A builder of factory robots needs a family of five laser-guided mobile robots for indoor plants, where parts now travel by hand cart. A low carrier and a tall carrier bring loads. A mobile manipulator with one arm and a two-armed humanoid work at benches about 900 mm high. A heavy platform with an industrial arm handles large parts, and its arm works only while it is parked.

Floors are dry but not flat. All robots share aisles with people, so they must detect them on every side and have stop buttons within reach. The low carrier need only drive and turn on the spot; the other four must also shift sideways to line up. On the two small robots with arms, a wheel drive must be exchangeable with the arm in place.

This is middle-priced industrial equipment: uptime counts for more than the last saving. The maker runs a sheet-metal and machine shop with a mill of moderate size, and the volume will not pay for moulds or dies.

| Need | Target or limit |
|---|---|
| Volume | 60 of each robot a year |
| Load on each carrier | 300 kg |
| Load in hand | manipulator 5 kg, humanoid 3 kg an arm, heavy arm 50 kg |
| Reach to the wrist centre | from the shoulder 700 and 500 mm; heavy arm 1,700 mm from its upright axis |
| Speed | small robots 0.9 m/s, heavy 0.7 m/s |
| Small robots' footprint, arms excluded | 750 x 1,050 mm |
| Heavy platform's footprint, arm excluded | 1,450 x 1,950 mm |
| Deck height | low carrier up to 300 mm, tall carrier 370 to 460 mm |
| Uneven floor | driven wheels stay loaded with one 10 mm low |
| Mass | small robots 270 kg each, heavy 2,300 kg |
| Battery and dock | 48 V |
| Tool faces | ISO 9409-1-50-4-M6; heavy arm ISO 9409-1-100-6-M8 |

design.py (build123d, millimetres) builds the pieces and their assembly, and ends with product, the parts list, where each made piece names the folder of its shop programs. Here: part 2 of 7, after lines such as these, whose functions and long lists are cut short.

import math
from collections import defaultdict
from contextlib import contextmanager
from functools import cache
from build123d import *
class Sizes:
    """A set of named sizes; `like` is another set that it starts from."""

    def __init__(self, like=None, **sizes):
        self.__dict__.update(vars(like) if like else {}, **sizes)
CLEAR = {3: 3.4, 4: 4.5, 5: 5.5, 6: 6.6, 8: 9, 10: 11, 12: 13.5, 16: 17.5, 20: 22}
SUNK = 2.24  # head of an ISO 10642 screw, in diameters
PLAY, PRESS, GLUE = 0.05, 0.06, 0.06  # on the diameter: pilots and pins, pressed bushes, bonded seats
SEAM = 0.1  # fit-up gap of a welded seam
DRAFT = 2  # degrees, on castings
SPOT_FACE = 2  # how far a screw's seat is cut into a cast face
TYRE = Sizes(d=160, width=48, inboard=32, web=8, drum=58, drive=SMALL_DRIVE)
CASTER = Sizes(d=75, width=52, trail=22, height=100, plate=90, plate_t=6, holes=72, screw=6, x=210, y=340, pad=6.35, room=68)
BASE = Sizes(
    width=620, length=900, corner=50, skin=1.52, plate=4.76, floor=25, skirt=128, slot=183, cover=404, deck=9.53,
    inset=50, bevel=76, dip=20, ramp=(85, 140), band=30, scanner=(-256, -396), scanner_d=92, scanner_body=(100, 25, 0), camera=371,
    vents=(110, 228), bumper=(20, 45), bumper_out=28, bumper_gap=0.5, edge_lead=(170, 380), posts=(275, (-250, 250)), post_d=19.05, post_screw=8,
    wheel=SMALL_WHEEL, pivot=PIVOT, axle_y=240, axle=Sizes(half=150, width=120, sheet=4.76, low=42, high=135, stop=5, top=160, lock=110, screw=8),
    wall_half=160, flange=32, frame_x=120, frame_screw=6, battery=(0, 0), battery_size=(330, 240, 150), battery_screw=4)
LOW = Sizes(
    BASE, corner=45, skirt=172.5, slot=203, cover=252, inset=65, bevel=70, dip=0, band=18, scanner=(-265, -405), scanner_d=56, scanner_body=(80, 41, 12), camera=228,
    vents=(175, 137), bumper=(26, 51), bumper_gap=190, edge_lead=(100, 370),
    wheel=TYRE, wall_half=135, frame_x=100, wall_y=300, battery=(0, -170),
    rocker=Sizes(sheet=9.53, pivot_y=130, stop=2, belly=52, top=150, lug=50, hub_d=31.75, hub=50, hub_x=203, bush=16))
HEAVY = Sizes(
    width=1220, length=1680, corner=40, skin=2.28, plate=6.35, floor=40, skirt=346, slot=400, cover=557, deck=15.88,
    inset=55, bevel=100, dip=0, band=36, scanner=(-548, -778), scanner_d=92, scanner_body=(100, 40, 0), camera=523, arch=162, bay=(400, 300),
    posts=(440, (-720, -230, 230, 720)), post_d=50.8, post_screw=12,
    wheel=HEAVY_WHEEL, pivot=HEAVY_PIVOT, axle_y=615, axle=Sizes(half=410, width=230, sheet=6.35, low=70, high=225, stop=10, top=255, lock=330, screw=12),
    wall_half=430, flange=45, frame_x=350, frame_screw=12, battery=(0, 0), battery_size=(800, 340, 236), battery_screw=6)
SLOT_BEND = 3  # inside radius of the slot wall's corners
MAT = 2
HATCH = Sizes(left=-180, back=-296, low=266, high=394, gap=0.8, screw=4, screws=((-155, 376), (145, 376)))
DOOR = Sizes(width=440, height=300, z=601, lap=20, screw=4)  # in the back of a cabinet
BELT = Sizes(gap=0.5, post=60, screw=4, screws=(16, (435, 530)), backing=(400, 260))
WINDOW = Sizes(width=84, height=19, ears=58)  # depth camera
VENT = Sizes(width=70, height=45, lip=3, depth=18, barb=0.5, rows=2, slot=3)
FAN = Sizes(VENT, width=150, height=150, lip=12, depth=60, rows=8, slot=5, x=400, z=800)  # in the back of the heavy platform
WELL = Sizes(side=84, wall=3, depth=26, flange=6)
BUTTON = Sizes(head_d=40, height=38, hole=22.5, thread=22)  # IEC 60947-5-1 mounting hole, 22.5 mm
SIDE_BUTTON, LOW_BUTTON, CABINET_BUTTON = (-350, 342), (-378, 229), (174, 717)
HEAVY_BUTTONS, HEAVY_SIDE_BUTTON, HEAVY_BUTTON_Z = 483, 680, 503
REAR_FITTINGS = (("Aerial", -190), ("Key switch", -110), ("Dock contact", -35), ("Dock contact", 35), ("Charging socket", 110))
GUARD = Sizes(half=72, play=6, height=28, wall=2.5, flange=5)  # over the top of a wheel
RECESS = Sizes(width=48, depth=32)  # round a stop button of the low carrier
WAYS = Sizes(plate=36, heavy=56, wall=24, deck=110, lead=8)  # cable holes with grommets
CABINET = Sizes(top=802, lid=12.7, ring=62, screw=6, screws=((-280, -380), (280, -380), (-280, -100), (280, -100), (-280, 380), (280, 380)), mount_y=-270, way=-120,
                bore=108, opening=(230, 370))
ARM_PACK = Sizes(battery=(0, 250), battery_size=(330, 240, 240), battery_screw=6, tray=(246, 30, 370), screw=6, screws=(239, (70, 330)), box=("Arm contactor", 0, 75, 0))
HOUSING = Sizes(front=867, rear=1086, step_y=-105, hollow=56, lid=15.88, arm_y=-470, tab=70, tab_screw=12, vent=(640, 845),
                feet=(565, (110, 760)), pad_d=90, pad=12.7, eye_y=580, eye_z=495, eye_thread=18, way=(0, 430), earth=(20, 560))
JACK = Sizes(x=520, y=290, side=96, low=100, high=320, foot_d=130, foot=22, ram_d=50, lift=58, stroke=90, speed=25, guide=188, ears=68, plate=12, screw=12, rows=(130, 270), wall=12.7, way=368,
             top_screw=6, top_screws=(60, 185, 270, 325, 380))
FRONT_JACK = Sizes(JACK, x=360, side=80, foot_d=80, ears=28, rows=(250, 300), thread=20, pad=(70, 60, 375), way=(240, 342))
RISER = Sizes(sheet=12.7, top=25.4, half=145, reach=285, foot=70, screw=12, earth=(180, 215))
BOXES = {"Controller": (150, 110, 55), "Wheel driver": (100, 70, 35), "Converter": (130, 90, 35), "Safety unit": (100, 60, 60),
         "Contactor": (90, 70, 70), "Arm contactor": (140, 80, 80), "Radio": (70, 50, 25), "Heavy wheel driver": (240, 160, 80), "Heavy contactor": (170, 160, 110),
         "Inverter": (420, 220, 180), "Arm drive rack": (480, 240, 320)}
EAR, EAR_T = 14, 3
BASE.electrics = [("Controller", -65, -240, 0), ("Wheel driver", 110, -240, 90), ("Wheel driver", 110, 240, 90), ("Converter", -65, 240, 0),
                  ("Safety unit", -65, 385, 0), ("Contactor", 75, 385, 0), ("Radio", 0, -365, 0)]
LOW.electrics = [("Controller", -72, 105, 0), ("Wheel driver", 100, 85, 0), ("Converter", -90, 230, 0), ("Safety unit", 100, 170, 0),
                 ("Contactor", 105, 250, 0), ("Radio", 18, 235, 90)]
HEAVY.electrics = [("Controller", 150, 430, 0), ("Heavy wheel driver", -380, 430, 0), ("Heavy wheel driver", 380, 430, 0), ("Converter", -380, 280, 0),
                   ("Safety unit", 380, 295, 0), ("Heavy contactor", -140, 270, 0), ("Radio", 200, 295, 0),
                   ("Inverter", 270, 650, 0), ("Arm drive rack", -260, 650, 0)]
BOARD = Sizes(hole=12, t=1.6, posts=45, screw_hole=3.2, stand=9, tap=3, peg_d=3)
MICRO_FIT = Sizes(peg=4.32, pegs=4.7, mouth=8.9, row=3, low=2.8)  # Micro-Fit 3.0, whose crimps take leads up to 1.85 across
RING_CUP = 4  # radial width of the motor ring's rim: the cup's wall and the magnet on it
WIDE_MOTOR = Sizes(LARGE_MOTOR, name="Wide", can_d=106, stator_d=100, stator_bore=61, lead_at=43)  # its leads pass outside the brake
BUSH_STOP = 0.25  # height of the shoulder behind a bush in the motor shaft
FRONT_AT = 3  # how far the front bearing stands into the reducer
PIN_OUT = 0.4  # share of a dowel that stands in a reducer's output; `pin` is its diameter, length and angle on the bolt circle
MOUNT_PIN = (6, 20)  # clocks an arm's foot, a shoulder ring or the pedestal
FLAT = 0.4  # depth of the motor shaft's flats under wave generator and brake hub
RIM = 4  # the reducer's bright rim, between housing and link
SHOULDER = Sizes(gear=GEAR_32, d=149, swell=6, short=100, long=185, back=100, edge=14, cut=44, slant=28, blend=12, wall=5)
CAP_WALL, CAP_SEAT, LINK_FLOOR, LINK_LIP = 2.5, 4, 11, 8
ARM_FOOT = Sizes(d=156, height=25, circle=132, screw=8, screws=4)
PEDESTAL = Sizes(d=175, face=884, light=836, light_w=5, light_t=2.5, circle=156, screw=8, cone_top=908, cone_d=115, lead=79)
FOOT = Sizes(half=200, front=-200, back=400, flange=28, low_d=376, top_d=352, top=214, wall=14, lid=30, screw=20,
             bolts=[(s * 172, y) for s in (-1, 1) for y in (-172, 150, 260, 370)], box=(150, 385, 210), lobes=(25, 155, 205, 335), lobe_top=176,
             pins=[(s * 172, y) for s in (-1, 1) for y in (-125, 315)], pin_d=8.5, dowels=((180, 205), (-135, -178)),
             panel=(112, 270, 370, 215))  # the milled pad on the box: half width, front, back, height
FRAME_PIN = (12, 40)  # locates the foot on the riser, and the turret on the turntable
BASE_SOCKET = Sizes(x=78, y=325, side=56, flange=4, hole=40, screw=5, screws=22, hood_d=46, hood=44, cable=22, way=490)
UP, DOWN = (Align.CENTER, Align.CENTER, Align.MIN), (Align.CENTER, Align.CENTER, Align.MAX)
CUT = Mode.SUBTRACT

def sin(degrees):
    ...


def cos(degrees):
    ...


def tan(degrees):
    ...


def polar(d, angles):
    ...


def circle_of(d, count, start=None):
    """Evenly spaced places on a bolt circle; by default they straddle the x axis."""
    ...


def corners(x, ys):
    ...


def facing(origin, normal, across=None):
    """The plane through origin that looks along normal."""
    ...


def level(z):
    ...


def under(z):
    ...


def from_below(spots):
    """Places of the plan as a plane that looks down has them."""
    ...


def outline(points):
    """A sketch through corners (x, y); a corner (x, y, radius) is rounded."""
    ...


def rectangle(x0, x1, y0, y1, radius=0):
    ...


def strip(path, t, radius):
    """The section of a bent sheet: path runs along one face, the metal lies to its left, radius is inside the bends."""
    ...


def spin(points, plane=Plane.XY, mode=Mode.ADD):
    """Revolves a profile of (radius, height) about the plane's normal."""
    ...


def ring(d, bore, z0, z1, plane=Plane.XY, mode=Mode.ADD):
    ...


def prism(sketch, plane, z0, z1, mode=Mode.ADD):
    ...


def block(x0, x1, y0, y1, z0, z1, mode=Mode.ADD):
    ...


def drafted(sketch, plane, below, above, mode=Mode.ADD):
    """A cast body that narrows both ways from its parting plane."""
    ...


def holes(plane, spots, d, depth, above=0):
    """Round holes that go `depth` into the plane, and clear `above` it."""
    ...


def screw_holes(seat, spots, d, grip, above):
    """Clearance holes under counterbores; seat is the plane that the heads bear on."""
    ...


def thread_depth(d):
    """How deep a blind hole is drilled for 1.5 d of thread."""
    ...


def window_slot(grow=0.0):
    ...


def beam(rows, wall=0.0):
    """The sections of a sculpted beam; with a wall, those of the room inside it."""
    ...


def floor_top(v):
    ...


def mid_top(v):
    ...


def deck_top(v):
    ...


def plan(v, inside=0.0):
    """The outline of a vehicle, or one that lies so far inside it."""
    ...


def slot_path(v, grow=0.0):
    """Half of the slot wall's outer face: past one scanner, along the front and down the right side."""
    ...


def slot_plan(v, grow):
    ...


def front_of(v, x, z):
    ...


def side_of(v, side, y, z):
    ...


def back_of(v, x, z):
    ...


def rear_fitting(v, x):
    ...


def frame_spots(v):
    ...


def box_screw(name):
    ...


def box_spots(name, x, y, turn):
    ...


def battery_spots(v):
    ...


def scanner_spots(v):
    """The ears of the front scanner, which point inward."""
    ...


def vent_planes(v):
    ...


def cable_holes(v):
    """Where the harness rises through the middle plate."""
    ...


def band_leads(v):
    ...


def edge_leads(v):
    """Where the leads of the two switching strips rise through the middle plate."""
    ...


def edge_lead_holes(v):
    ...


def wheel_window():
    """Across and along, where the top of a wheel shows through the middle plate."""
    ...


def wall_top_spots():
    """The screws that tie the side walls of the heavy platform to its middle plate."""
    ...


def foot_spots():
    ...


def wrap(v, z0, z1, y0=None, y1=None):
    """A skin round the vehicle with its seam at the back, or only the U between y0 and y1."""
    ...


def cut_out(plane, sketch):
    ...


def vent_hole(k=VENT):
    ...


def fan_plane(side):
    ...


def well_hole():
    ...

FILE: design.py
@cache
def make_mid_plate(v):
    """The ceiling of the scanner slot; it carries scanners, cover and deck posts."""
    with BuildPart() as plate:
        prism(plan(v, v.skin + SEAM), Plane.XY, v.slot, mid_top(v))
        top = level(mid_top(v))
        holes(top, frame_spots(v), CLEAR[v.frame_screw], v.plate)
        holes(top, cable_holes(v), WAYS.heavy if v is HEAVY else WAYS.plate, v.plate)
        holes(top, band_leads(v) + edge_leads(v), WAYS.lead, v.plate)
        for side in (-1, 1):
            centre = facing((side * v.scanner[0], side * v.scanner[1], mid_top(v)), (0, 0, 1), (side, 0, 0))
            holes(centre, scanner_spots(v), 4, v.plate)
            holes(centre, [(0, 0)], v.scanner_d + 1, v.plate)
        if v is HEAVY:
            holes(top, wall_top_spots(), CLEAR[JACK.top_screw], v.plate)
        for box in v.electrics if v is BASE else []:
            holes(top, box_spots(*box), box_screw(box[0]), v.plate)
        if v is not HEAVY:  # the battery lifts out through here
            (x, y), (length, width, _) = v.battery, v.battery_size
            cut_out(top, rectangle(x - length / 2 - 24, x + length / 2 + 24, y - width / 2 - 4, y + width / 2 + 4, 8))
        if v is BASE:  # the tops of the wheels
            middle, across, along = wheel_window()
            for x, y in corners(middle, (-v.axle_y, v.axle_y)):
                cut_out(top, rectangle(x - across, x + across, y - along, y + along, 6))
    return plate.part


@cache
def make_wheel_guard():
    """Keeps fingers, cables and the floor's dirt apart where a wheel stands through the middle plate."""
    k, (_, x, y) = GUARD, wheel_window()
    with BuildPart() as guard:
        prism(rectangle(-x - k.flange, x + k.flange, -y - k.flange, y + k.flange, 6 + k.flange), Plane.XY, 0, k.wall)
        prism(rectangle(-x - k.wall, x + k.wall, -y - k.wall, y + k.wall, 6 + k.wall), Plane.XY, 0, k.height)
        prism(rectangle(-x, x, -y, y, 6), Plane.XY, 0, k.height - k.wall, CUT)
    return guard.part


@cache
def make_deck_post(v):
    height = v.cover - mid_top(v)
    with BuildPart() as post:
        ring(v.post_d, 0, 0, height)
        holes(level(height), [(0, 0)], v.post_screw, thread_depth(v.post_screw) + 6)
    return post.part


# ================================================================ vehicles: skin
@cache
def make_skirt(v):
    x, y = v.width / 2, v.length / 2
    with BuildPart() as skirt:
        if v is HEAVY:
            wrap(v, v.floor, v.skirt, -v.length, -SEAM / 2)
            prism(rectangle(-v.bay[0], v.bay[0], -v.floor, v.bay[1], 12), Plane.YZ, -v.width, v.width, CUT)
            holes(Plane.YZ.offset(v.width), [(-v.axle_y, v.wheel.d / 2)], 2 * v.arch, 2 * v.width)
        else:
            wrap(v, v.floor, v.skirt)
            edge_lead_holes(v)
        if v is LOW:
            for plane in vent_planes(v):
                cut_out(plane, vent_hole())
        for s in (-1, 1) if v.dip else ():  # the rim drops under each scanner
            (near, far), low = v.ramp, v.skirt - v.dip
            block(s * x, s * (x - near), s * y, s * (y - near), low, v.skirt, CUT)
            prism(outline([(s * (x - near), low), (s * (x - far), v.skirt), (s * (x - near), v.skirt)]), Plane.XZ.offset(-s * y), -5, 5, CUT)
            prism(outline([(s * (y - near), low), (s * (y - far), v.skirt), (s * (y - near), v.skirt)]), Plane.YZ.offset(s * x), -5, 5, CUT)
    return skirt.part


def slot_floor(v):
    return floor_top(v) if v is BASE else v.skirt + v.skin


@cache
def make_slot_wall(v):
    path = [Vector(p) for p in slot_path(v)]
    start = (path[0] + path[1]) / 2
    along = (path[1] - path[0]).normalized() * SEAM / 2
    with BuildPart() as wall:
        prism(strip([start + along, *path[1:], -start - along], v.skin, SLOT_BEND), Plane.XY, slot_floor(v), v.slot)
        if v is BASE:
            edge_lead_holes(v)
    return wall.part


@cache
def make_ledge(v):
    """The floor of the scanner slot."""
    with BuildPart() as ledge:
        if v is BASE:
            prism(plan(v, v.skin + SEAM), Plane.XY, v.skirt - v.skin, v.skirt)
            prism(slot_plan(v, SEAM), Plane.XY, 0, v.slot, CUT)
            block(v.ramp[1] - v.width / 2, v.width, -v.length, v.length / 2 - v.ramp[1], 0, v.slot, Mode.INTERSECT)
        else:
            prism(plan(v), Plane.XY, v.skirt, slot_floor(v))
            prism(slot_plan(v, -5), Plane.XY, 0, v.slot, CUT)
        if v is LOW:
            holes(level(slot_floor(v)), [(side * v.scanner[0], side * v.scanner[1]) for side in (-1, 1)], v.scanner_d + 1, v.skin)
    return ledge.part


@cache
def make_scanner_shelf():
    v, top = BASE, BASE.skirt - BASE.dip
    with BuildPart() as shelf:
        prism(plan(v, v.skin + SEAM), Plane.XY, top - v.skin, top)
        prism(slot_plan(v, SEAM), Plane.XY, 0, v.slot, CUT)
        block(-v.width, v.ramp[1] - v.width / 2, -v.length, v.ramp[1] - v.length / 2, 0, v.slot, Mode.INTERSECT)
    return shelf.part


@cache
def make_cover(v):
    with BuildPart() as cover:
        wrap(v, v.slot, v.cover)
        for _, x in REAR_FITTINGS:
            holes(rear_fitting(v, x), [(0, 0)], BUTTON.hole, 5)
        if v is BASE:
            block(HATCH.left - HATCH.gap, v.width, -v.length, HATCH.back + HATCH.gap, HATCH.low - HATCH.gap, HATCH.high + HATCH.gap, CUT)
            cut_out(side_of(v, -1, -SIDE_BUTTON[0], SIDE_BUTTON[1]), well_hole())
            for plane in vent_planes(v):
                cut_out(plane, vent_hole())
        else:
            cut_out(front_of(v, 0, v.camera), window_slot(0.8))
            for side in (-1, 1):
                y, half = side * LOW_BUTTON[0], RECESS.width / 2
                block(side * (v.width / 2 - 5), side * v.width, y - half, y + half, mid_top(v), v.cover, CUT)
    return cover.part


@cache
def make_button_recess():
    """Stands behind a notch in the low carrier's cover; z = 0 is the cover's outer face, and y is up."""
    v, half, z = LOW, RECESS.width / 2, LOW_BUTTON[1]
    with BuildPart() as recess:
        section = strip([(half, -v.skin), (half, -RECESS.depth), (-half, -RECESS.depth), (-half, -v.skin)], v.skin, v.skin)
        prism(section, Plane.XZ, z - v.cover, z - mid_top(v))
        holes(Plane.XY, [(0, 0)], BUTTON.hole, RECESS.depth + v.skin)
    return recess.part


@cache
def make_hatch():
    v, x, y = BASE, BASE.width / 2, BASE.length / 2
    with BuildPart() as hatch:
        prism(strip([(HATCH.left, -y), (x, -y), (x, HATCH.back)], v.skin, v.corner - v.skin), Plane.XY, HATCH.low, HATCH.high)
        cut_out(front_of(v, 0, v.camera), window_slot(0.8))
        holes(front_of(v, 0, 0), HATCH.screws, CLEAR[HATCH.screw], 5)
        cut_out(side_of(v, 1, *SIDE_BUTTON), well_hole())
    return hatch.part


@cache
def make_camera_plate(behind_hatch):
    """Welded inside the front. Behind the hatch it is also the frame that the hatch is screwed to"""
    right, low = HATCH.screws[1][0] + 25, HATCH.low - BASE.camera
    shape = (HATCH.left - 16, right, low - 10, BASE.cover - BASE.camera - 2) if behind_hatch else (-72, 72, -19, 19)
    with BuildPart() as plate:
        prism(rectangle(*shape, 3), Plane.XY, -BASE.plate, 0)
        cut_out(Plane.XY, window_slot(0.8))
        holes(Plane.XY, corners(WINDOW.ears, [0]), 3, BASE.plate)
        if behind_hatch:
            holes(Plane.XY, [(x, z - BASE.camera) for x, z in HATCH.screws], HATCH.screw, BASE.plate)
            cut_out(Plane.XY, rectangle(HATCH.left + 8, right - 16, low + 8, -22, 6))
    return plate.part


@cache
def make_hatch_stop():
    """Backs the hatch's end against a blow on its stop button; drawn in y and z"""
    with BuildPart() as stop:
        prism(rectangle(HATCH.back - 5, HATCH.back + 25, HATCH.low - 10, BASE.cover - 2, 3), Plane.XY, -BASE.plate, 0)
    return stop.part


def eye_planes(way):
    return [facing((side * HEAVY.width / 2, way * HOUSING.eye_y, HOUSING.eye_z), (side, 0, 0), (0, side, 0)) for side in (-1, 1)]


@cache
def make_eye_post():
    """Takes a lifting eye, and leads its pull into the deck"""
    v, half = HEAVY, HOUSING.tab / 2
    with BuildPart() as post:
        prism(rectangle(-half, half, mid_top(v) - HOUSING.eye_z, v.cover - HOUSING.eye_z), Plane.XY, -v.deck, 0)
        holes(Plane.XY, [(0, 0)], HOUSING.tab_screw, v.deck)
    return post.part


@cache
def make_belt_post():
    """Stands on the rim of the middle plate behind the belt; those at its two seams take its screws"""
    v = HEAVY
    with BuildPart() as post:
        prism(rectangle(-BELT.post / 2, BELT.post / 2, mid_top(v), v.cover), Plane.XY, -v.plate, 0)
        holes(Plane.XY, corners(*BELT.screws), BELT.screw, v.plate)
    return post.part


def seam_planes():
    return [facing((side * HEAVY.width / 2, 0, 0), (side, 0, 0), (0, side, 0)) for side in (-1, 1)]


@cache
def make_belt(way):
    """The cover of the heavy platform above the slot: its front (-1) or rear (1) half."""
    v = HEAVY
    with BuildPart() as belt:
        wrap(v, v.slot, v.cover - BELT.gap, way * BELT.gap, way * v.length)
        for plane in seam_planes():
            holes(plane, corners(*BELT.screws), CLEAR[BELT.screw], 5)
        for plane in eye_planes(way):
            holes(plane, [(0, 0)], CLEAR[HOUSING.tab_screw], 5)
        if way < 0:
            cut_out(front_of(v, 0, v.camera), window_slot(0.8))
            holes(front_of(v, 0, HEAVY_BUTTON_Z), corners(HEAVY_BUTTONS, [0]), BUTTON.hole, 5)
        for side in (-1, 1) if way > 0 else ():
            holes(side_of(v, side, HEAVY_SIDE_BUTTON, HEAVY_BUTTON_Z), [(0, 0)], BUTTON.hole, 5)
        for _, x in REAR_FITTINGS if way > 0 else ():
            holes(rear_fitting(v, x), [(0, 0)], BUTTON.hole, 5)
    return belt.part


@cache
def make_deck(v):
    top, d = level(deck_top(v)), v.post_screw
    with BuildPart() as deck:
        prism(plan(v), Plane.XY, v.cover, deck_top(v))
        holes(top, corners(*v.posts), CLEAR[d], v.deck)
        with Locations(*[Pos(x, y, deck_top(v)) for x, y in corners(*v.posts)]):
            Cone(CLEAR[d] / 2, SUNK * d / 2, (SUNK * d - CLEAR[d]) / 2, align=DOWN, mode=CUT)
        if v is HEAVY:
            holes(top, [HOUSING.way], WAYS.deck, v.deck)
            holes(top, [HOUSING.earth], 6, v.deck)
            holes(top, foot_spots(), RISER.screw, v.deck)
            holes(top, corners(*HOUSING.feet), HOUSING.tab_screw, v.deck)
            for box in v.electrics:
                holes(top, box_spots(*box), box_screw(box[0]), v.deck)
    return deck.part


@cache
def make_cabinet_deck():
    """Under a cabinet the deck is a frame, through which battery and electrics come out"""
    v, (x, y) = BASE, CABINET.opening
    with BuildPart() as deck:
        prism(plan(v), Plane.XY, v.cover, deck_top(v))
        prism(rectangle(-x, x, -y, y, 20), Plane.XY, v.cover, deck_top(v), CUT)
        holes(level(deck_top(v)), corners(*v.posts), CLEAR[v.post_screw], v.deck)
        holes(level(deck_top(v)), corners(*ARM_PACK.screws), ARM_PACK.screw, v.deck)
    return deck.part


@cache
def make_battery_tray():
    """Bridges the cabinet's deck"""
    k, (half, front, back), top = ARM_PACK, ARM_PACK.tray, level(BASE.plate)
    with BuildPart() as tray:
        prism(rectangle(-half, half, front, back, 15), Plane.XY, 0, BASE.plate)
        holes(top, corners(*k.screws), CLEAR[k.screw], BASE.plate)
        holes(top, battery_spots(k), k.battery_screw, BASE.plate)
        holes(top, box_spots(*k.box), box_screw(k.box[0]), BASE.plate)
    return tray.part


@cache
def make_mat(v):
    with BuildPart() as mat:
        prism(plan(v, 1), Plane.XY, 0, MAT)
        holes(level(MAT), corners(*v.posts), 19, MAT)  # over the deck's screws
    return mat.part


@cache
def make_bumper(v, inner, outer):
    """The rubber, or the switching strip that it presses: each lies from `inner` to `outer` off the skirt."""
    with BuildPart() as bumper:
        prism(plan(v, -outer), Plane.XY, *v.bumper)
        prism(plan(v, -inner), Plane.XY, *v.bumper, CUT)
        block(-v.width, v.width, -v.length, -v.bumper_gap, 0, v.slot, Mode.INTERSECT)
    return bumper.part


@cache
def make_button_well():
    """Sinks a stop button into a panel; z = 0 is the panel's outer face."""
    half, skin = WELL.side / 2, BASE.skin
    with BuildPart() as well:
        prism(rectangle(-half, half, -half, half, 4), Plane.XY, -WELL.depth, 0)
        prism(rectangle(*[side * (half + WELL.flange) for side in (-1, 1, -1, 1)], 4), Plane.XY, -skin - WELL.wall, -skin)
        prism(rectangle(*[side * (half - WELL.wall) for side in (-1, 1, -1, 1)], 2), Plane.XY, WELL.wall - WELL.depth, 0, CUT)
        holes(Plane.XY, [(0, 0)], BUTTON.hole, WELL.depth)
    return well.part


@cache
def make_cabinet():
    with BuildPart() as cabinet:
        wrap(BASE, deck_top(BASE), CABINET.top - 2)
        cut_out(front_of(BASE, *CABINET_BUTTON), well_hole())
        cut_out(back_of(BASE, 0, DOOR.z), door_outline(0))
    return cabinet.part


def door_outline(grow):
    return rectangle(*[side * (size / 2 + grow) for size in (DOOR.width, DOOR.height) for side in (-1, 1)], 4)


def door_spots():
    x, y = ((size - DOOR.lap) / 2 for size in (DOOR.width, DOOR.height))
    return corners(x, (-y, y))


@cache
def make_door_frame():
    """z = 0 is the inside of the cabinet's skin."""
    with BuildPart() as frame:
        prism(door_outline(DOOR.lap), Plane.XY, -BASE.plate, 0)
        cut_out(Plane.XY, door_outline(-DOOR.lap))
        holes(Plane.XY, door_spots(), DOOR.screw, BASE.plate)
    return frame.part


@cache
def make_cabinet_door():
    with BuildPart() as door:
        prism(door_outline(-HATCH.gap), Plane.XY, 0, BASE.skin)
        holes(level(BASE.skin), door_spots(), CLEAR[DOOR.screw], BASE.skin)
    return door.part


@cache
def make_cabinet_ring():
    """Welded inside the cabinet, once at the deck and once under the top"""
    v = BASE
    with BuildPart() as frame:
        prism(plan(v, v.skin + SEAM), Plane.XY, 0, v.plate)
        prism(rectangle(CABINET.ring - v.width / 2, v.width / 2 - CABINET.ring, CABINET.ring - v.length / 2, v.length / 2 - CABINET.ring, 30), Plane.XY, 0, v.plate, CUT)
        holes(level(v.plate), corners(*v.posts), CLEAR[v.post_screw], v.plate)
        holes(level(v.plate), CABINET.screws, CLEAR[CABINET.screw], v.plate)
    return frame.part


@cache
def make_cabinet_top(mount):
    """Carries the arm's foot or the torso's pedestal, screwed on from below."""
    d, centre = CABINET.screw, facing((0, CABINET.mount_y, CABINET.lid), (0, 0, 1))
    with BuildPart() as top:
        prism(plan(BASE, BASE.skin + 0.5), Plane.XY, 0, CABINET.lid)
        holes(level(CABINET.lid), CABINET.screws, CLEAR[d], CABINET.lid)
        with Locations(*[Pos(x, y, CABINET.lid) for x, y in CABINET.screws]):
            Cone(CLEAR[d] / 2, SUNK * d / 2, (SUNK * d - CLEAR[d]) / 2, align=DOWN, mode=CUT)
        holes(centre, [(0, 0)], CABINET.bore, CABINET.lid)
        holes(centre, circle_of(mount.circle, 4), CLEAR[mount.screw], CABINET.lid)
        holes(centre, [mount_pin(mount)], MOUNT_PIN[0], CABINET.lid)
        if mount is PEDESTAL:  # the light's lead
            holes(centre, [(0, PEDESTAL.lead)], CLEAR[6], CABINET.lid)
    return top.part


def hollow_radius():
    """Of the hollow in the rear housing, which is struck from the arm's first axis."""
    return math.hypot(HEAVY.width / 2, HOUSING.step_y - HOUSING.arm_y)


@cache
def make_housing(way):
    """The housing on the heavy platform's deck: its low front (-1) or its raised rear (1)."""
    v = HEAVY
    with BuildPart() as housing:
        wrap(v, deck_top(v), HOUSING.rear if way > 0 else HOUSING.front, HOUSING.step_y + way * SEAM / 2, way * v.length)
        for side in (-1, 1) if way > 0 else ():
            cut_out(side_of(v, side, *HOUSING.vent), vent_hole())
            cut_out(fan_plane(side), vent_hole(FAN))
    return housing.part


@cache
def make_hollow_wall():
    """The wall that gives the arm its room."""
    # It ends in the short straights that the rolls leave
    radius, half, t = hollow_radius() + 2, HOUSING.hollow, HEAVY.skin
    straight = (HEAVY.width / 2 - t - SEAM - (radius + t) * sin(half)) / cos(half)
    x, y = radius * sin(half) + straight * cos(half), radius * cos(half) - straight * sin(half)
    with BuildPart() as wall:
        prism(strip([(-x, y), (0, radius / cos(half)), (x, y)], t, radius), Plane.XY, HOUSING.front, HOUSING.rear)
    return wall.part


@cache
def make_front_deck():
    v, z = HEAVY, (HOUSING.front - HEAVY.skin, HOUSING.front)
    with BuildPart() as sheet:
        prism(plan(v, v.skin + SEAM), Plane.XY, *z)
        prism(rectangle(-v.width, v.width, -v.length, HOUSING.arm_y + hollow_radius() + 15), Plane.XY, *z, Mode.INTERSECT)
        for side in (-1, 1):  # room for a driver over the housing's feet
            prism(rectangle(*sorted((side * 480, side * v.width)), 60, v.length), Plane.XY, *z, CUT)
        prism(rectangle(-FOOT.half - 2, FOOT.half + 2, HOUSING.arm_y + FOOT.front - 2, HOUSING.arm_y + FOOT.back + 2, 3), Plane.XY, *z, CUT)
        holes(level(HOUSING.front), [(0, HOUSING.arm_y + BASE_SOCKET.way)], WAYS.heavy, v.skin)  # the arm's two cables
    return sheet.part


@cache
def make_housing_tab(tapped):
    """Welded inside a skin: a foot with a clearance hole, or a nut plate"""
    reach, t = HEAVY.width / 2 - HEAVY.skin - SEAM - HOUSING.feet[0], HEAVY.deck if tapped else HEAVY.plate
    with BuildPart() as tab:
        prism(outline([(reach, -HOUSING.tab / 2), (reach, HOUSING.tab / 2), (-24, 24, 10), (-24, -24, 10)]), Plane.XY, 0, t)
        holes(level(t), [(0, 0)], HOUSING.tab_screw if tapped else CLEAR[HOUSING.tab_screw], t)
    return tab.part


@cache
def make_rear_top():
    with BuildPart() as top:
        prism(plan(HEAVY), Plane.XY, 0, HOUSING.lid)
        block(-HEAVY.width, HEAVY.width, -HEAVY.length, HOUSING.step_y + 8, 0, HOUSING.lid, CUT)
        holes(level(HOUSING.lid), [(0, HOUSING.arm_y)], 2 * hollow_radius(), HOUSING.lid)
        holes(level(HOUSING.lid), corners(*HOUSING.feet), CLEAR[HOUSING.tab_screw], HOUSING.lid)
    return top.part


@cache
def make_load_pad():
    d, r = HOUSING.tab_screw, HOUSING.pad_d / 2 - 1
    with BuildPart() as pad:
        spin([(CLEAR[d] / 2, 0), (r, 0), (r, HOUSING.pad - 1), (r - 1, HOUSING.pad), (SUNK * d / 2, HOUSING.pad), (CLEAR[d] / 2, HOUSING.pad - (SUNK * d - CLEAR[d]) / 2)])
    return pad.part


# The riser carries the industrial arm down to the deck
def riser_height():
    return HOUSING.front - RISER.top - deck_top(HEAVY) - RISER.sheet


@cache
def make_riser_plate(upper):
    t = RISER.top if upper else RISER.sheet
    half = FOOT.half if upper else RISER.half + RISER.foot
    with BuildPart() as plate:
        prism(rectangle(-half, half, FOOT.front, FOOT.back, 8), Plane.XY, 0, t)
        prism(rectangle(-115, 115, -115, 230, 60), Plane.XY, 0, t, CUT)
        if upper:
            holes(level(t), FOOT.bolts, FOOT.screw, t)
            holes(level(t), FOOT.dowels, FRAME_PIN[0], t)
        else:
            holes(level(t), [(x, y - HOUSING.arm_y) for x, y in foot_spots()], CLEAR[RISER.screw], t)
            holes(level(t), [RISER.earth], 6, t)
    return plate.part


@cache
def make_riser_wall(half):
    with BuildPart() as wall:
        prism(rectangle(-half, half, 0, riser_height()), Plane.XY, 0, RISER.sheet)
    return wall.part


# ================================================================ vehicles: bought units
@cache
def make_gear_motor(drive):
    """Braked servo motor and planetary gearbox; z = 0 is the face that it is screwed to."""
    half = drive.motor / 2
    with BuildPart() as case:
        prism(rectangle(-half, half, -half, half, 0.2 * drive.motor), Plane.XY, -drive.wall - drive.motor_length, -drive.wall)
        ring(drive.pilot, 0, -drive.wall, 0)
        ring(drive.flange_d, 0, 0, drive.flange)
        ring(drive.box_d, drive.hub_d + 0.4, drive.flange, drive.face - 4)
        ring(drive.box_d, 0, drive.flange, drive.face - 26.2)
        holes(level(drive.flange), circle_of(drive.circle, drive.screws), CLEAR[drive.screw], drive.flange)
        block(-12, 12, half, half + 4, -drive.wall - 70, -drive.wall - 40)  # power and encoder socket
    return case.part


@cache
def make_gear_output(drive):
    with BuildPart() as hub:
        ring(drive.hub_d, 0, -26, 0)
        ring(drive.spigot - PLAY, 0, 0, 4)
        holes(Plane.XY, circle_of(drive.hub_circle, drive.hub_screws), drive.hub_screw, 22)
    return hub.part


def wheel_web(w):
    holes(level(w.web), [(0, 0)], w.drive.spigot, w.web)
    holes(level(w.web), circle_of(w.drive.hub_circle, w.drive.hub_screws), CLEAR[w.drive.hub_screw], w.web)


@cache
def make_mecanum_wheel(w, hand):
    """Barrel rollers at 45 degrees between two cheeks; z = 0 is its mounting face."""
    # Each roller spins on its own bearings; here the wheel is one solid
    z0, z1, r = -w.inboard, w.width - w.inboard, w.roller_d / 2
    pitch, half, cheek = w.d / 2 - r, w.roller_length / 2, w.d / 2 - 0.3 * r - 2
    end = r - half ** 2 / (1.7 * w.d - w.roller_d)
    with BuildPart(mode=Mode.PRIVATE) as roller:
        with BuildSketch(Plane.XZ):
            with BuildLine():
                ThreePointArc((end, -half), (r, 0), (end, half))
                Polyline((end, half), (0, half), (0, -half), (end, -half))
            make_face()
        revolve(axis=Axis.Z)
    with BuildPart() as wheel:
        spin([(0, 0), (w.drum, 0), (w.drum, z0), (cheek, z0), (cheek, z0 + w.cheek), (w.drum + 4, z0 + w.cheek), (w.drum + 4, z1 - w.cheek),
              (cheek, z1 - w.cheek), (cheek, z1), (w.drum + 4, z1), (w.drum - 8, w.web), (0, w.web)])
        with Locations(*[Rot(0, 0, 90 + 360 * k / w.rollers) * Pos(pitch, 0, (z0 + z1) / 2) * Rot(45 * hand, 0, 0) for k in range(w.rollers)]):
            add(roller.part)
        wheel_web(w)
    return wheel.part


@cache
def make_drive_wheel():
    w, z0, z1 = TYRE, -TYRE.inboard, TYRE.width - TYRE.inboard
    with BuildPart() as wheel:
        spin([(0, 0), (w.drum, 0), (w.drum, z0), (w.d / 2, z0, 6), (w.d / 2, z1, 6), (w.drum, z1), (w.drum - 8, w.web), (0, w.web)])
        wheel_web(w)
    return wheel.part


@cache
def make_caster_plate():
    """The caster's plate and fork are drawn from the floor, about the swivel axis."""
    c = CASTER
    with BuildPart() as plate:
        prism(rectangle(*[side * c.plate / 2 for side in (-1, 1, -1, 1)], 6), Plane.XY, c.height - c.plate_t, c.height)
        holes(level(c.height), corners(c.holes / 2, (-c.holes / 2, c.holes / 2)), CLEAR[c.screw], c.plate_t)
        holes(level(c.height), [(0, 0)], 30.2, c.plate_t)
    return plate.part


@cache
def make_caster_fork():
    c, crown = CASTER, CASTER.d + 4
    with BuildPart() as fork:
        spin([(0, crown), (24, crown), (24, c.height - c.plate_t - 0.2), (15, c.height - c.plate_t - 0.2), (15, c.height - 1), (0, c.height - 1)])
        leg = outline([(-16, crown + 5), (22, crown + 5), (c.trail + 11, c.d / 2 - 10, 6), (c.trail - 11, c.d / 2 - 10, 6)])
        prism(leg, Plane.YZ, -c.width / 2 - 3.5, c.width / 2 + 3.5)
        block(-c.width / 2 - 0.5, c.width / 2 + 0.5, -c.d, c.d, 0, crown, CUT)
        ring(10, 0, -c.width / 2 - 1, c.width / 2 + 1, facing((0, c.trail, c.d / 2), (1, 0, 0)))
    return fork.part


@cache
def make_caster_wheel():
    half, r = CASTER.width / 2, CASTER.d / 2
    with BuildPart() as wheel:
        spin([(5.1, -half), (r, -half, 5), (r, half, 5), (5.1, half)])
    return wheel.part


@cache
def make_battery(v):
    length, width, height = v.battery_size
    with BuildPart() as pack:
        prism(rectangle(-length / 2, length / 2, -width / 2, width / 2, 8), Plane.XY, 0, height - 8)
        prism(rectangle(-length / 2 - EAR - 6, length / 2 + EAR + 6, -0.45 * width, 0.45 * width, 4), Plane.XY, 0, EAR_T)
        holes(level(EAR_T), [(x - v.battery[0], y - v.battery[1]) for x, y in battery_spots(v)], CLEAR[v.battery_screw], EAR_T)
        if v is HEAVY:  # power and management socket; on the heavy pack it faces the bay's door
            block(length / 2, length / 2 + 26, -35, 35, height - 110, height - 50)
        else:
            block(45, 85, -15, 15, height - 8, height)
        ring(60, 46, height - 8, height - 1)  # pull ring, folded
    return pack.part


@cache
def make_box(name):
    length, width, height = BOXES[name]
    with BuildPart() as box:
        prism(rectangle(-length / 2, length / 2, -width / 2, width / 2, 3), Plane.XY, 0, height - 6)
        prism(rectangle(-length / 2 - EAR, length / 2 + EAR, -12, 12, 2), Plane.XY, 0, EAR_T)
        holes(level(EAR_T), box_spots(name, 0, 0, 0), CLEAR[box_screw(name)], EAR_T)
        block(-0.4 * length, 0.4 * length, -7, 7, height - 6, height)  # row of keyed sockets
    return box.part


def scanner_head(v):
    """How far a scanner's head hangs under the middle plate."""
    return v.slot - (v.skirt - v.dip if v is BASE else slot_floor(v)) - 1 + v.scanner_body[2]


@cache
def make_scanner(v):
    """Its body stands on the middle plate, whose underside is z = 0, and its head hangs through that plate into the slot."""
    r, h, (d, body, _) = v.scanner_d / 2, scanner_head(v), v.scanner_body
    with BuildPart() as scanner:
        spin([(0, -h), (r, -h, 2), *([(r, v.plate)] if v is LOW else [(r, -0.55 * h, h), (0.8 * r, 0), (0.8 * r, v.plate)]),
              (d / 2, v.plate), (d / 2, v.plate + body, 3), (0, v.plate + body)])
        for x, y in scanner_spots(v):
            prism(rectangle(0, math.hypot(x, y) + 6, -6, 6, 2), facing((0, 0, v.plate), (0, 0, 1), (x, y, 0)), 0, EAR_T)
        holes(level(v.plate + EAR_T), scanner_spots(v), CLEAR[4], EAR_T)
    return scanner.part


@cache
def make_light_band(v):
    _, start, corner, end = slot_path(v, 3)
    with BuildPart() as band:
        prism(strip([(start[0] + 8, start[1]), corner, (end[0], end[1] - 8)], 3, SLOT_BEND + v.skin), Plane.XY, v.slot - 1 - v.band, v.slot - 1)
    return band.part


@cache
def make_camera():
    """z = 0 is the plate that it is screwed to from behind."""
    with BuildPart() as camera:
        prism(rectangle(-50, 50, -13, 13, 5), Plane.XY, -25, 0)
        prism(rectangle(-WINDOW.ears - 6, WINDOW.ears + 6, -6, 6, 3), Plane.XY, -EAR_T, 0)
        prism(window_slot(), Plane.XY, 0, 6)
        holes(Plane.XY, corners(WINDOW.ears, [0]), CLEAR[3], EAR_T)
    return camera.part


@cache
def make_vent(skin, k=VENT):
    """A louvred filter, with or without a fan, that clips into a skin; z = 0 is the skin's outer face."""
    x, y = k.width / 2 - k.lip, k.height / 2 - k.lip
    with BuildPart() as vent:
        prism(rectangle(-k.width / 2, k.width / 2, -k.height / 2, k.height / 2, 2), Plane.XY, 0, 1.5)
        prism(rectangle(-x, x, -y, y, 1), Plane.XY, -k.depth, 0)
        prism(rectangle(1.5 - x, x - 1.5, 1.5 - y, y - 1.5), Plane.XY, -k.depth, 0, CUT)
        for side in (-1, 1):
            prism(outline([(side * y, -skin - 0.1), (side * (y + 0.2 + k.barb), -skin - 0.1), (side * y, -skin - 4)]), Plane.YZ, -8, 8)
        for n in range(-k.rows, k.rows + 1):
            block(4 - x, x - 4, 7 * n - k.slot / 2, 7 * n + k.slot / 2, 0, 1.5, CUT)
    return vent.part


@cache
def make_stop_button():
    r, h = BUTTON.head_d / 2, BUTTON.height
    with BuildPart() as button:
        spin([(0, -44), (10, -44), (10, -14), (BUTTON.thread / 2, -14), (BUTTON.thread / 2, 0), (15, 0), (15, h - 20), (r, h - 20), (r, h - 2, 5), (0, h)])
    return button.part


@cache
def make_rear_fitting(mouth):
    """A key switch or a charging socket, in the same hole as a stop button."""
    with BuildPart() as fitting:
        spin([(0, -44), (10, -44), (10, -14), (BUTTON.thread / 2, -14), (BUTTON.thread / 2, 0), (15, 0), (15, 6, 2), (mouth / 2, 6), (mouth / 2, 1), (0, 1)])
    return fitting.part


@cache
def make_rear_puck(d, height):
    """The radio's aerial, or a contact that the dock's spring pin presses on; in the same hole as a stop button."""
    with BuildPart() as puck:
        spin([(0, -44), (10, -44), (10, -14), (BUTTON.thread / 2, -14), (BUTTON.thread / 2, 0), (d / 2, 0), (d / 2, height, height / 3), (0, height)])
    return puck.part


@cache
def make_lifting_eye():
    with BuildPart() as eye:
        spin([(0, -HOUSING.eye_thread), (HOUSING.tab_screw / 2, -HOUSING.eye_thread), (HOUSING.tab_screw / 2, 0), (22, 0), (22, 22, 4), (0, 22)])
        prism(rectangle(-26, 26, -85, 5, 22), Plane.XY, 6, 18)
        prism(rectangle(-14, 14, -73, -24, 12), Plane.XY, 6, 18, CUT)
    return eye.part


@cache
def make_jack_body():
    """Drawn about the ram, with the side wall toward -x."""
    half, wall = JACK.side / 2, HEAVY.wall_half + JACK.wall - JACK.x
    with BuildPart() as jack:
        prism(rectangle(wall, half, -half, half, 10), Plane.XY, JACK.low, JACK.high - 70)
        ring(80, 0, JACK.high - 70, JACK.high)
        block(wall, wall + JACK.plate, -JACK.ears - 16, JACK.ears + 16, JACK.rows[0] - 20, JACK.rows[1] + 20)
        holes(Plane.YZ.offset(wall + JACK.plate), corners(JACK.ears, JACK.rows), CLEAR[JACK.screw], JACK.plate)
        holes(under(JACK.low), [(0, 0)], JACK.ram_d + 0.2, JACK.guide + 2)
    return jack.part


@cache
def make_front_jack():
    """Drawn about the ram, with its tapped face toward +y."""
    k, half = FRONT_JACK, FRONT_JACK.side / 2
    with BuildPart() as jack:
        prism(rectangle(-half, half, -half, half, 3), Plane.XY, k.low, k.high)
        holes(facing((0, half, 0), (0, 1, 0), (-1, 0, 0)), corners(k.ears, k.rows), k.screw, k.thread)
        holes(under(k.low), [(0, 0)], k.ram_d + 0.2, k.guide + 2)
    return jack.part


@cache
def make_jack_ram(k):
    with BuildPart() as ram:
        top = k.lift + k.foot
        spin([(0, k.lift), (k.foot_d / 2, k.lift), (k.foot_d / 2, top), (k.ram_d / 2, top + 14), (k.ram_d / 2, k.low + k.guide), (0, k.low + k.guide)])
    return ram.part


# ================================================================ joint cartridge: z = 0 is the output face, the motor lies below
def case_spots(g):
    """They leave the y axis free for the plugs."""
    return circle_of(g.circle, g.screws, 0 if g.screws == 6 else None)


def output_spots(g):
    return polar(g.out_circle, g.bolts) if hasattr(g, "bolts") else circle_of(g.out_circle, g.out_screws, 0 if g.out_screws == 4 else None)


def pin_spot(g):
    return polar(g.out_circle, [g.pin[2]])[0]


def pin_hole(g):
    """The slip fit of a link's dowel in an output."""
    d, length, _ = g.pin
    holes(Plane.XY, [pin_spot(g)], d + PLAY, math.ceil(PIN_OUT * length + 1))


def case_seat(g):
    """Depth at which the heads of the screws round a reducer bear."""
    return round(1.5 * g.screw)


def can_seat(g):
    """Depth at which a cartridge lies on its housing."""
    return g.length + g.motor.flange


def web(g):
    """Thickness of the output's floor."""
    return g.length - g.motor.reach - 1


def output_depth(g):
    """Of the output's threads."""
    return max(web(g) - 1, 2 * g.out_screw)


def nose_d(m):
    return m.front[1] + 5


def nose_length(m):
    return FRONT_AT + 0.5 + m.seal[2]


def stack(m):
    """Depths behind the reducer: the brake's back, the two encoder rings, the board."""
    brake = m.rear + m.brake
    return Sizes(brake=brake, motor_ring=brake + 1, output_ring=brake + 4.5, board=brake + BOARD.stand)


def tap_depth(g):
    """From the output face to where a board's tap leaves the bus."""
    return g.length + stack(g.motor).board + BOARD.tap


@cache
def make_reducer_case(g):
    """Flexspline, outer ring of the crossed-roller bearing and lip seal."""
    r, bore, brim = (g.d - 0.2) / 2, (nose_d(g.motor) + PLAY) / 2, 4.8 - g.length
    with BuildPart() as case:
        spin([(g.out_d / 2 + 0.2, -1), (r - 0.5, -1), (r, -1.5), (r, -g.length), (bore, -g.length), (bore, brim), (g.out_d / 2 + 0.2, brim)])
        screw_holes(level(-case_seat(g)), case_spots(g), g.screw, g.length, g.length)
    return case.part

@cache
def make_reducer_output(g):
    """Circular spline and inner ring of the crossed-roller bearing."""
    tube, spigot, room = (g.motor.bush[0] + GLUE) / 2, (g.spigot - PLAY) / 2, g.wave / 2 + 0.2
    with BuildPart() as output:
        spin([(tube, 3), (spigot - 0.5, 3), (spigot, 2.5), (spigot, 0), (g.out_d / 2, 0), (g.out_d / 2, 5 - g.length), (room, 5 - g.length), (room, -web(g)), (tube, -web(g))])
        holes(Plane.XY, output_spots(g), g.out_screw, output_depth(g))
        pin_hole(g)
    return output.part


# From here on z = 0 is the reducer's back.
@cache
def make_wave_generator(g):
    m = g.motor
    with BuildPart() as generator:
        ring(g.wave, m.hub_d, nose_length(m) + 0.5, m.reach)
        block(m.hub_d / 2 - FLAT, m.hub_d / 2 + 1, -m.hub_d / 3, m.hub_d / 3, nose_length(m) + 0.5, m.reach)
    return generator.part


@cache
def make_front_shield(m):
    """Centres the reducer on the motor can. Its nose holds the front bearing and the lip seal that keeps the grease from the motor."""
    r, nose, seat, seal, tip, back = m.stator_d / 2, nose_d(m) / 2, m.front[1] / 2, m.seal[1] / 2, nose_length(m), 1 - m.flange
    with BuildPart() as shield:
        spin([(seal + 0.3, tip), (nose - 0.5, tip), (nose, tip - 0.5), (nose, 0), (r, 0), (r, back + 0.5), (r - 0.5, back),
              (seat + 0.3, back), (seat, back + 0.3), (seat, FRONT_AT), (seal, FRONT_AT), (seal, tip - 0.3)])
    return shield.part


@cache
def make_motor_can(g):
    """Holds front shield, stator and rear bearing in line."""
    m, r, rim = g.motor, g.motor.can_d / 2, (g.d - 0.2) / 2
    stator, seat = (m.stator_d + GLUE) / 2, m.bearing[1] / 2
    lip, wall = m.bearing_at + m.bearing[2], m.stator[1] + 1
    with BuildPart() as can:
        spin([(stator + 0.5, 0), (rim, 0), (rim, 0.5 - m.flange), (rim - 0.5, -m.flange), (r, -m.flange), (r, 0.5 - m.rear), (r - 0.5, -m.rear),
              (seat - 1.5, -m.rear), (seat - 1.5, -lip), (seat, -lip), (seat, -wall - 0.5), (seat + 0.5, -wall), (stator - 1, -wall),
              (stator - 1, -m.stator[1]), (stator, -m.stator[1]), (stator, -0.5)])
        holes(Plane.XY, case_spots(g), CLEAR[g.screw], m.flange)
        holes(under(-m.rear), circle_of(BOARD.posts, 2, 0), 3, m.rear - m.stator[1])
        holes(under(-m.rear), [(0, m.lead_at)], m.lead_d, m.rear - wall)  # the phase leads
    return can.part


@cache
def make_stator(m):
    with BuildPart() as stator:
        ring(m.stator_d, m.stator_bore, -m.stator[1], -m.stator[0])
    return stator.part


@cache
def make_rotor(m):
    with BuildPart() as rotor:
        ring(m.stator_bore - 1, m.rotor_bore, 2 - m.stator[1], -m.stator[0])
    return rotor.part


def tail_d(m):
    """Of the shaft behind its bearing."""
    return m.bearing[0] - 0.5


def shaft_flats(m):
    """For each flat: its distance from the axis, its shoulder, and the shaft's end."""
    return [((m.hub_d - GLUE) / 2 - FLAT, nose_length(m) + 0.5, m.reach), ((tail_d(m) - GLUE) / 2 - FLAT, -m.rear - 0.5, -stack(m).motor_ring - 3)]


@cache
def make_motor_shaft(m):
    """Its two bearing seats are ground to k5, and their shoulders locate it. The tube's bushes are pressed into ground seats; all else on it is bonded,
    and two flats drive the wave generator and the brake's hub."""
    hub, front, collar, rotor, seat, tail, bore = (d / 2 for d in (m.hub_d - GLUE, m.front[0] + 0.01, m.collar_d, m.rotor_bore - GLUE, m.bearing[0] + 0.01, tail_d(m) - GLUE, m.bush[1]))
    nose, shoulder, lip, end = nose_length(m) + 0.5, FRONT_AT - m.front[2], m.bearing_at + m.bearing[2], stack(m).motor_ring + 3
    with BuildPart() as shaft:
        spin([(bore, m.reach), (hub - 0.3, m.reach), (hub, m.reach - 0.5), (hub, nose), (front - 0.3, nose), (front, nose - 0.5), (front, shoulder), (front + 1.2, shoulder),
              (collar, shoulder - 1), (collar, -m.stator[0]), (rotor, -m.stator[0]), (rotor, 0.3 - m.bearing_at), (rotor - 0.3, -m.bearing_at),
              (seat, -m.bearing_at), (seat, -lip), (tail, -lip - 1), (tail, 0.5 - end), (tail - 0.3, -end), (bore, -end),
              (bore, m.bush[2] - end), (bore - BUSH_STOP, m.bush[2] - end), (bore - BUSH_STOP, m.reach - m.bush[2]), (bore, m.reach - m.bush[2])])
        for x, shoulder, tip in shaft_flats(m):
            block(x, m.collar_d, -m.collar_d, m.collar_d, shoulder, tip, CUT)
    return shaft.part


def ring_seat(m):
    """Of the step on the centre tube that takes the output's magnet ring."""
    return m.bush[0] - 0.4


@cache
def make_centre_tube(m):
    """Turns with the output, brings its angle to the board and shields the cables. It is ground, and runs in a bush at each end of the motor shaft."""
    bore, step = m.tube[0] - 2 * m.tube[1], -stack(m).output_ring
    with BuildPart() as tube:
        ring(m.bush[0], bore, step, m.reach + 12)
        ring(ring_seat(m), bore, step - 2.5, step)
    return tube.part


@cache
def make_brake_body(m):
    r, rim, hub, back = m.brake_d / 2, m.disc_d / 2 + 0.5, tail_d(m) / 2 + 3, m.rear + m.brake
    with BuildPart() as brake:
        spin([(rim, -m.rear), (r, -m.rear), (r, -back), (hub, -back), (hub, -m.rear - 3.7), (rim, -m.rear - 3.7)])
        holes(level(-m.rear), circle_of(BOARD.posts, 2, 0), CLEAR[3], m.brake)
        holes(level(-m.rear), [(0, -m.lead_at)], m.lead_d, m.brake)  # walled off from the disc
    return brake.part


@cache
def make_brake_disc(m):
    """The motor's magnet ring stops on its hub."""
    r, hub, back = tail_d(m) / 2, tail_d(m) / 2 + 2.5, stack(m).motor_ring
    with BuildPart() as disc:
        spin([(r, -m.rear - 0.5), (m.disc_d / 2, -m.rear - 0.5), (m.disc_d / 2, -m.rear - 3.5), (hub, -m.rear - 3.5), (hub, -back), (r, -back)])
        block(r - FLAT, r + 1, -0.5 * r, 0.5 * r, -back, -m.rear - 0.5)
    return disc.part


@cache
def make_motor_ring(m):
    """A steel cup on the shaft's end; the magnet on its rim lies level with the output's ring."""
    depth, r, bore = stack(m), m.board.rings[1] / 2, tail_d(m) / 2
    floor, face = -depth.motor_ring - 3, -depth.output_ring - 2.5
    with BuildPart() as cup:
        spin([(bore, -depth.motor_ring), (r, -depth.motor_ring), (r, face), (r - RING_CUP, face), (r - RING_CUP, floor), (bore, floor)])
    return cup.part


@cache
def make_joint_board(k):
    """Drives motor and brake, and reads both magnet rings."""
    with BuildPart() as board:
        with BuildSketch():
            Circle(k.d / 2)
            Circle(BOARD.hole / 2, mode=CUT)
            with Locations(*circle_of(BOARD.posts, 2, 0)):
                Circle(BOARD.screw_hole / 2, mode=CUT)
            with Locations(*[(x, k.motor + MICRO_FIT.peg) for x in k.pegs], *corners(MICRO_FIT.pegs / 2, [-k.bus - MICRO_FIT.peg])):
                Circle(BOARD.peg_d / 2, mode=CUT)
        extrude(amount=BOARD.t)
    return board.part


def reducer_seat(g, face):
    """The machined end of a housing that takes a cartridge; face is the output face, looking outward."""
    r, seat = g.d / 2, can_seat(g)
    spin([(0, 1), (r + 0.5, 1), (r + 0.5, -RIM), (r, -RIM - 0.5), (r, -seat), (0, -seat)], face, CUT)
    holes(face.offset(-seat), case_spots(g), g.screw, g.motor.shoulder + 2 + 3 * (g.motor is WIDE_MOTOR))


def output_seat(g, face, floor, above):
    """The floor of a link that is screwed to an output; face is that output's face, looking into the link."""
    spin([(0, -1), (g.spigot / 2 + 0.5, -1), (g.spigot / 2 + 0.5, 0), (g.spigot / 2, 0.5), (g.spigot / 2, floor + 2), (0, floor + 2)], face, CUT)
    screw_holes(face.offset(floor - SPOT_FACE), output_spots(g), g.out_screw, floor, above)
    holes(face, [pin_spot(g)], g.pin[0], 0, floor + 3)


# ================================================================ two-joint modules: the axes cross at the origin, barrel toward -x, leg toward -z
def barrel_face(k):
    return facing((-k.short, 0, 0), (-1, 0, 0))


def leg_face(k):
    return under(-k.long)


def cap_plane(k):
    return facing((k.cut, 0, 0), (cos(k.slant), 0, sin(k.slant)), (0, 1, 0))


def cap_spots(k):
    return corners(k.d / 2 + k.swell - 8, [0])


@cache
def barrel(k, inside=0.0, start=None):
    """The swelling barrel with its rounded back, or the room that lies so far inside it."""
    r, x0, x1, edge = k.d / 2 - inside, RIM - k.short, k.back - inside, k.edge - inside
    with BuildPart() as body:
        with BuildSketch(Plane.XZ) as profile:
            with BuildLine():
                ThreePointArc((x0, r), (k.cut / 2, r + k.swell), (x1, r + 0.55 * k.swell))
                Polyline((x1, r + 0.55 * k.swell), (x1, 0), (x0, 0), (x0, r))
            make_face()
            fillet(profile.vertices().sort_by_distance((x1, r, 0))[0], edge)
        revolve(axis=Axis.X)
        if start is not None:
            split(bisect_by=Plane.YZ.offset(start))
    return body.part


@cache
def module_skin(k):
    with BuildPart() as skin:
        add(barrel(k))
        ring(k.d, 0, RIM - k.long, 0, facing((0, 0, 0), (0, 0, 1), (-1, 0, 0)))
        fillet([e for e in skin.edges() if e.geom_type == GeomType.BSPLINE], k.blend)
        split(bisect_by=cap_plane(k), keep=Keep.BOTTOM)
    return skin.part


@cache
def module_room(k):
    """What the core leaves: both motor rooms with the notches for the plugs, less the seat of the barrel's reducer and the lugs of the cap."""
    m = k.gear.motor
    seat, across = can_seat(k.gear), min(k.gear.d - 1, k.d - 2 * k.wall - 1)
    behind = seat + m.shoulder
    with BuildSketch(mode=Mode.PRIVATE) as notches:
        Circle(across / 2)
        Rectangle(m.board.notch, across + 2, mode=Mode.INTERSECT)
    with BuildPart() as room:
        ring(k.d - 2 * k.wall, 0, behind - k.long, 0)
        ring(k.d + 2, 0, -behind, 0, barrel_face(k), CUT)
        add(barrel(k, k.wall, behind - k.short))
        for face in (barrel_face(k), leg_face(k)):
            ring(m.can_d + 2, 0, -behind - 1, 0, face)
            prism(notches.sketch, face, -behind - 1, 3 - seat)
        ring(max(m.board.d + 3, m.can_d + 2), 0, -k.gear.length - stack(m).board - BOARD.t - 2, -behind, leg_face(k))
        for x, _ in cap_spots(k):
            prism(rectangle(*sorted((math.copysign(abs(x) - 4.5, x), 2 * x)), -5, 5, 4.4), cap_plane(k), -13, 8, CUT)
    return room.part


@cache
def make_module_housing(k):
    with BuildPart() as housing:
        add(module_skin(k))
        add(module_room(k), mode=CUT)
        for face in (barrel_face(k), leg_face(k)):
            reducer_seat(k.gear, face)
        holes(cap_plane(k), cap_spots(k), 3, 9)
    return housing.part


@cache
def make_module_cap(k):
    with BuildPart(mode=Mode.PRIVATE) as room:
        add(barrel(k, CAP_WALL))
        for x, _ in cap_spots(k):
            prism(rectangle(*sorted((math.copysign(abs(x) - 5, x), 2 * x)), -5, 5, 4.9), cap_plane(k), -1, k.back, CUT)
    with BuildPart() as cap:
        add(barrel(k))
        add(room.part, mode=CUT)
        split(bisect_by=cap_plane(k))
        screw_holes(cap_plane(k).offset(CAP_SEAT), cap_spots(k), 3, CAP_SEAT, k.back)
    return cap.part


# ================================================================ links: z runs along the link from its first axis
def hub_face(hub, z):
    """The face that meets the output, looking into the hub."""
    return facing((hub.face, 0, z), (math.copysign(1, hub.out), 0, 0))


def hub_length(hub):
    return abs(hub.out - hub.face)


def hub_cap_spots(d):
    return circle_of(d - 11, 2, 0)


def hub_seat(hub):
    """Across the machined rim of a hub's mouth."""
    return hub.cap + 1 if hasattr(hub, "cap") else hub.d - 12


def hub_mouth(hub, wall):
    return hub.cap - 21 if hasattr(hub, "cap") else hub.d - 2 * wall - 12


def hub_body(hub, z):
    r, h = hub.d / 2, hub_length(hub)
    spin([(0, 0), (r, 0), (r, h - 2.5), (hub_seat(hub) / 2, h), (0, h)], hub_face(hub, z))


def hub_room(hub, z, wall, floor):
    r, h, mouth = hub.d / 2 - wall, hub_length(hub), hub_mouth(hub, wall) / 2
    spin([(0, floor), (r, floor, 3), (r, h - LINK_LIP, 2), (mouth, h - LINK_LIP), (mouth, h + 4), (0, h + 4)], hub_face(hub, z))


def hub_holes(hub, z, floor):
    face = hub_face(hub, z)
    output_seat(hub.gear, face, floor, 12)
    ring(hub_seat(hub), 0, 0, 40, face.offset(hub_length(hub)), CUT)
    if hasattr(hub, "cap"):
        holes(face.offset(hub_length(hub)), hub_cap_spots(hub.cap), 3, LINK_LIP + 1)


def link_floor(k):
    return getattr(k, "floor", LINK_FLOOR)


@cache
def arm_skin(k):
    with BuildPart() as skin:
        loft(beam(k.beam))
        for hub, z in zip(k.hubs, (0, k.length)):
            hub_body(hub, z)
        for z, x in getattr(k, "bosses", ()):  # pads of the cable brackets
            ring(k.boss_d, 0, -44, 0, facing((x, 0, z), (-1, 0, 0)))
        for *sides, reach in getattr(k, "lugs", ()):  # on the front of each hub
            drafted(rectangle(*sides, 6), Plane.XZ, 0, reach)
    return skin.part


@cache
def arm_room(k):
    with BuildPart() as room:
        loft(beam(k.beam, k.wall))
        for hub, z in zip(k.hubs, (0, k.length)):
            for z0, z1 in ((-5, link_floor(k)), (hub_length(hub) - LINK_LIP, hub_length(hub) + 40)):
                ring(hub.d - k.wall, 0, z0, z1, hub_face(hub, z), CUT)
            hub_room(hub, z, k.wall, link_floor(k))
        for x, z in getattr(k, "ports", ()):  # the cables come and go at the back
            spin([(0, 0), (k.port_d / 2, 0), (k.port_d / 2 - 110 * tan(DRAFT), 110), (0, 110)], facing((x, 0, z), (0, 1, 0)))
    return room.part


@cache
def make_upper_arm(k):
    with BuildPart() as arm:
        add(arm_skin(k))
        add(arm_room(k), mode=CUT)
        for hub, z in zip(k.hubs, (0, k.length)):
            hub_holes(hub, z, link_floor(k))
        for z, x in getattr(k, "bosses", ()):
            holes(facing((x, 0, z), (-1, 0, 0)), corners(16, [0]), 6, thread_depth(6))
        for hub, z in zip(k.hubs, (0, k.length)) if hasattr(k, "tooling") else ():  # hold it on the mill's table
            holes(hub_face(hub, z).offset(k.floor), corners(k.tooling, [0]), CLEAR[6], k.floor)
    return arm.part


def root_plane(k):
    """The slanted top of a forearm's barrel."""
    return facing((0, 0, k.root.top), (-sin(k.root.slant), 0, cos(k.root.slant)), (0, 1, 0))


@cache
def forearm_skin(k):
    with BuildPart() as skin:
        ring(k.root.d, 0, 0, 2 * k.root.top)
        split(bisect_by=root_plane(k).offset(1), keep=Keep.BOTTOM)
        fillet(skin.edges().filter_by(GeomType.ELLIPSE), 3)
        loft(beam(k.beam))
        hub_body(k.hub, k.length - k.start)
    return skin.part


@cache
def forearm_room(k):
    hub, z = k.hub, k.length - k.start
    with BuildPart() as room:
        ring(k.root.d - 2 * k.wall, 0, LINK_FLOOR, 2 * k.root.top)
        split(bisect_by=root_plane(k).offset(-LINK_LIP), keep=Keep.BOTTOM)
        loft(beam(k.beam, k.wall))
        ring(k.root.cap + 2 * k.wall, 0, 1 - LINK_LIP, 30, root_plane(k), CUT)
        for z0, z1 in ((-5, LINK_FLOOR), (hub_length(hub) - LINK_LIP, hub_length(hub) + 5)):
            ring(hub.d - k.wall, 0, z0, z1, hub_face(hub, z), CUT)
        hub_room(hub, z, k.wall, LINK_FLOOR)
        ring(k.root.cap - 21, 0, LINK_FLOOR + 1, k.root.top + k.root.cap / 2 * tan(k.root.slant) + 3)
    return room.part


@cache
def make_forearm(k):
    with BuildPart() as arm:
        add(forearm_skin(k))
        add(forearm_room(k), mode=CUT)
        ring(k.root.cap + 1, 0, 0, 25, root_plane(k), CUT)  # seat of the round cap
        holes(root_plane(k), hub_cap_spots(k.root.cap), 3, LINK_LIP + 1)
        output_seat(k.root.gear, Plane.XY, LINK_FLOOR, 8)
        hub_holes(k.hub, k.length - k.start, LINK_FLOOR)
    return arm.part


@cache
def make_hub_cap(d):
    r, height = d / 2, round(d / 9)
    with BuildPart() as cap:
        spin([(r - 10, 0), (r, 0), (r, height - 1, 3), (r - 10, height), (0, height), (0, height - CAP_WALL), (r - 10, height - CAP_WALL)])
        screw_holes(level(CAP_SEAT), hub_cap_spots(d), 3, CAP_SEAT, height)
    return cap.part


def adapter(k, g, recess):
    """A turned disc that a reducer's output is screwed to from behind; that output lies on its top."""
    r, bore = k.d / 2, g.spigot / 2
    spin([(bore, 0), (r - 0.5, 0), (r, 0.5), (r, k.height - recess), (r - recess, k.height), (bore + 0.5, k.height), (bore, k.height - 0.5)])
    screw_holes(under(k.height - LINK_FLOOR + SPOT_FACE), output_spots(g), g.out_screw, LINK_FLOOR, k.height)
    holes(under(0), [pin_spot(g)], g.pin[0], k.height)


def mount_pin(k):
    """Where the dowel of a foot, ring or pedestal stands."""
    return 0, -k.circle / 2


@cache
def make_arm_foot():
    with BuildPart() as foot:
        adapter(ARM_FOOT, SHOULDER.gear, 4)
        holes(under(0), circle_of(ARM_FOOT.circle, ARM_FOOT.screws), ARM_FOOT.screw, thread_depth(ARM_FOOT.screw))
        holes(under(0), from_below([mount_pin(ARM_FOOT)]), MOUNT_PIN[0], MOUNT_PIN[1] / 2 + 3)
    return foot.part
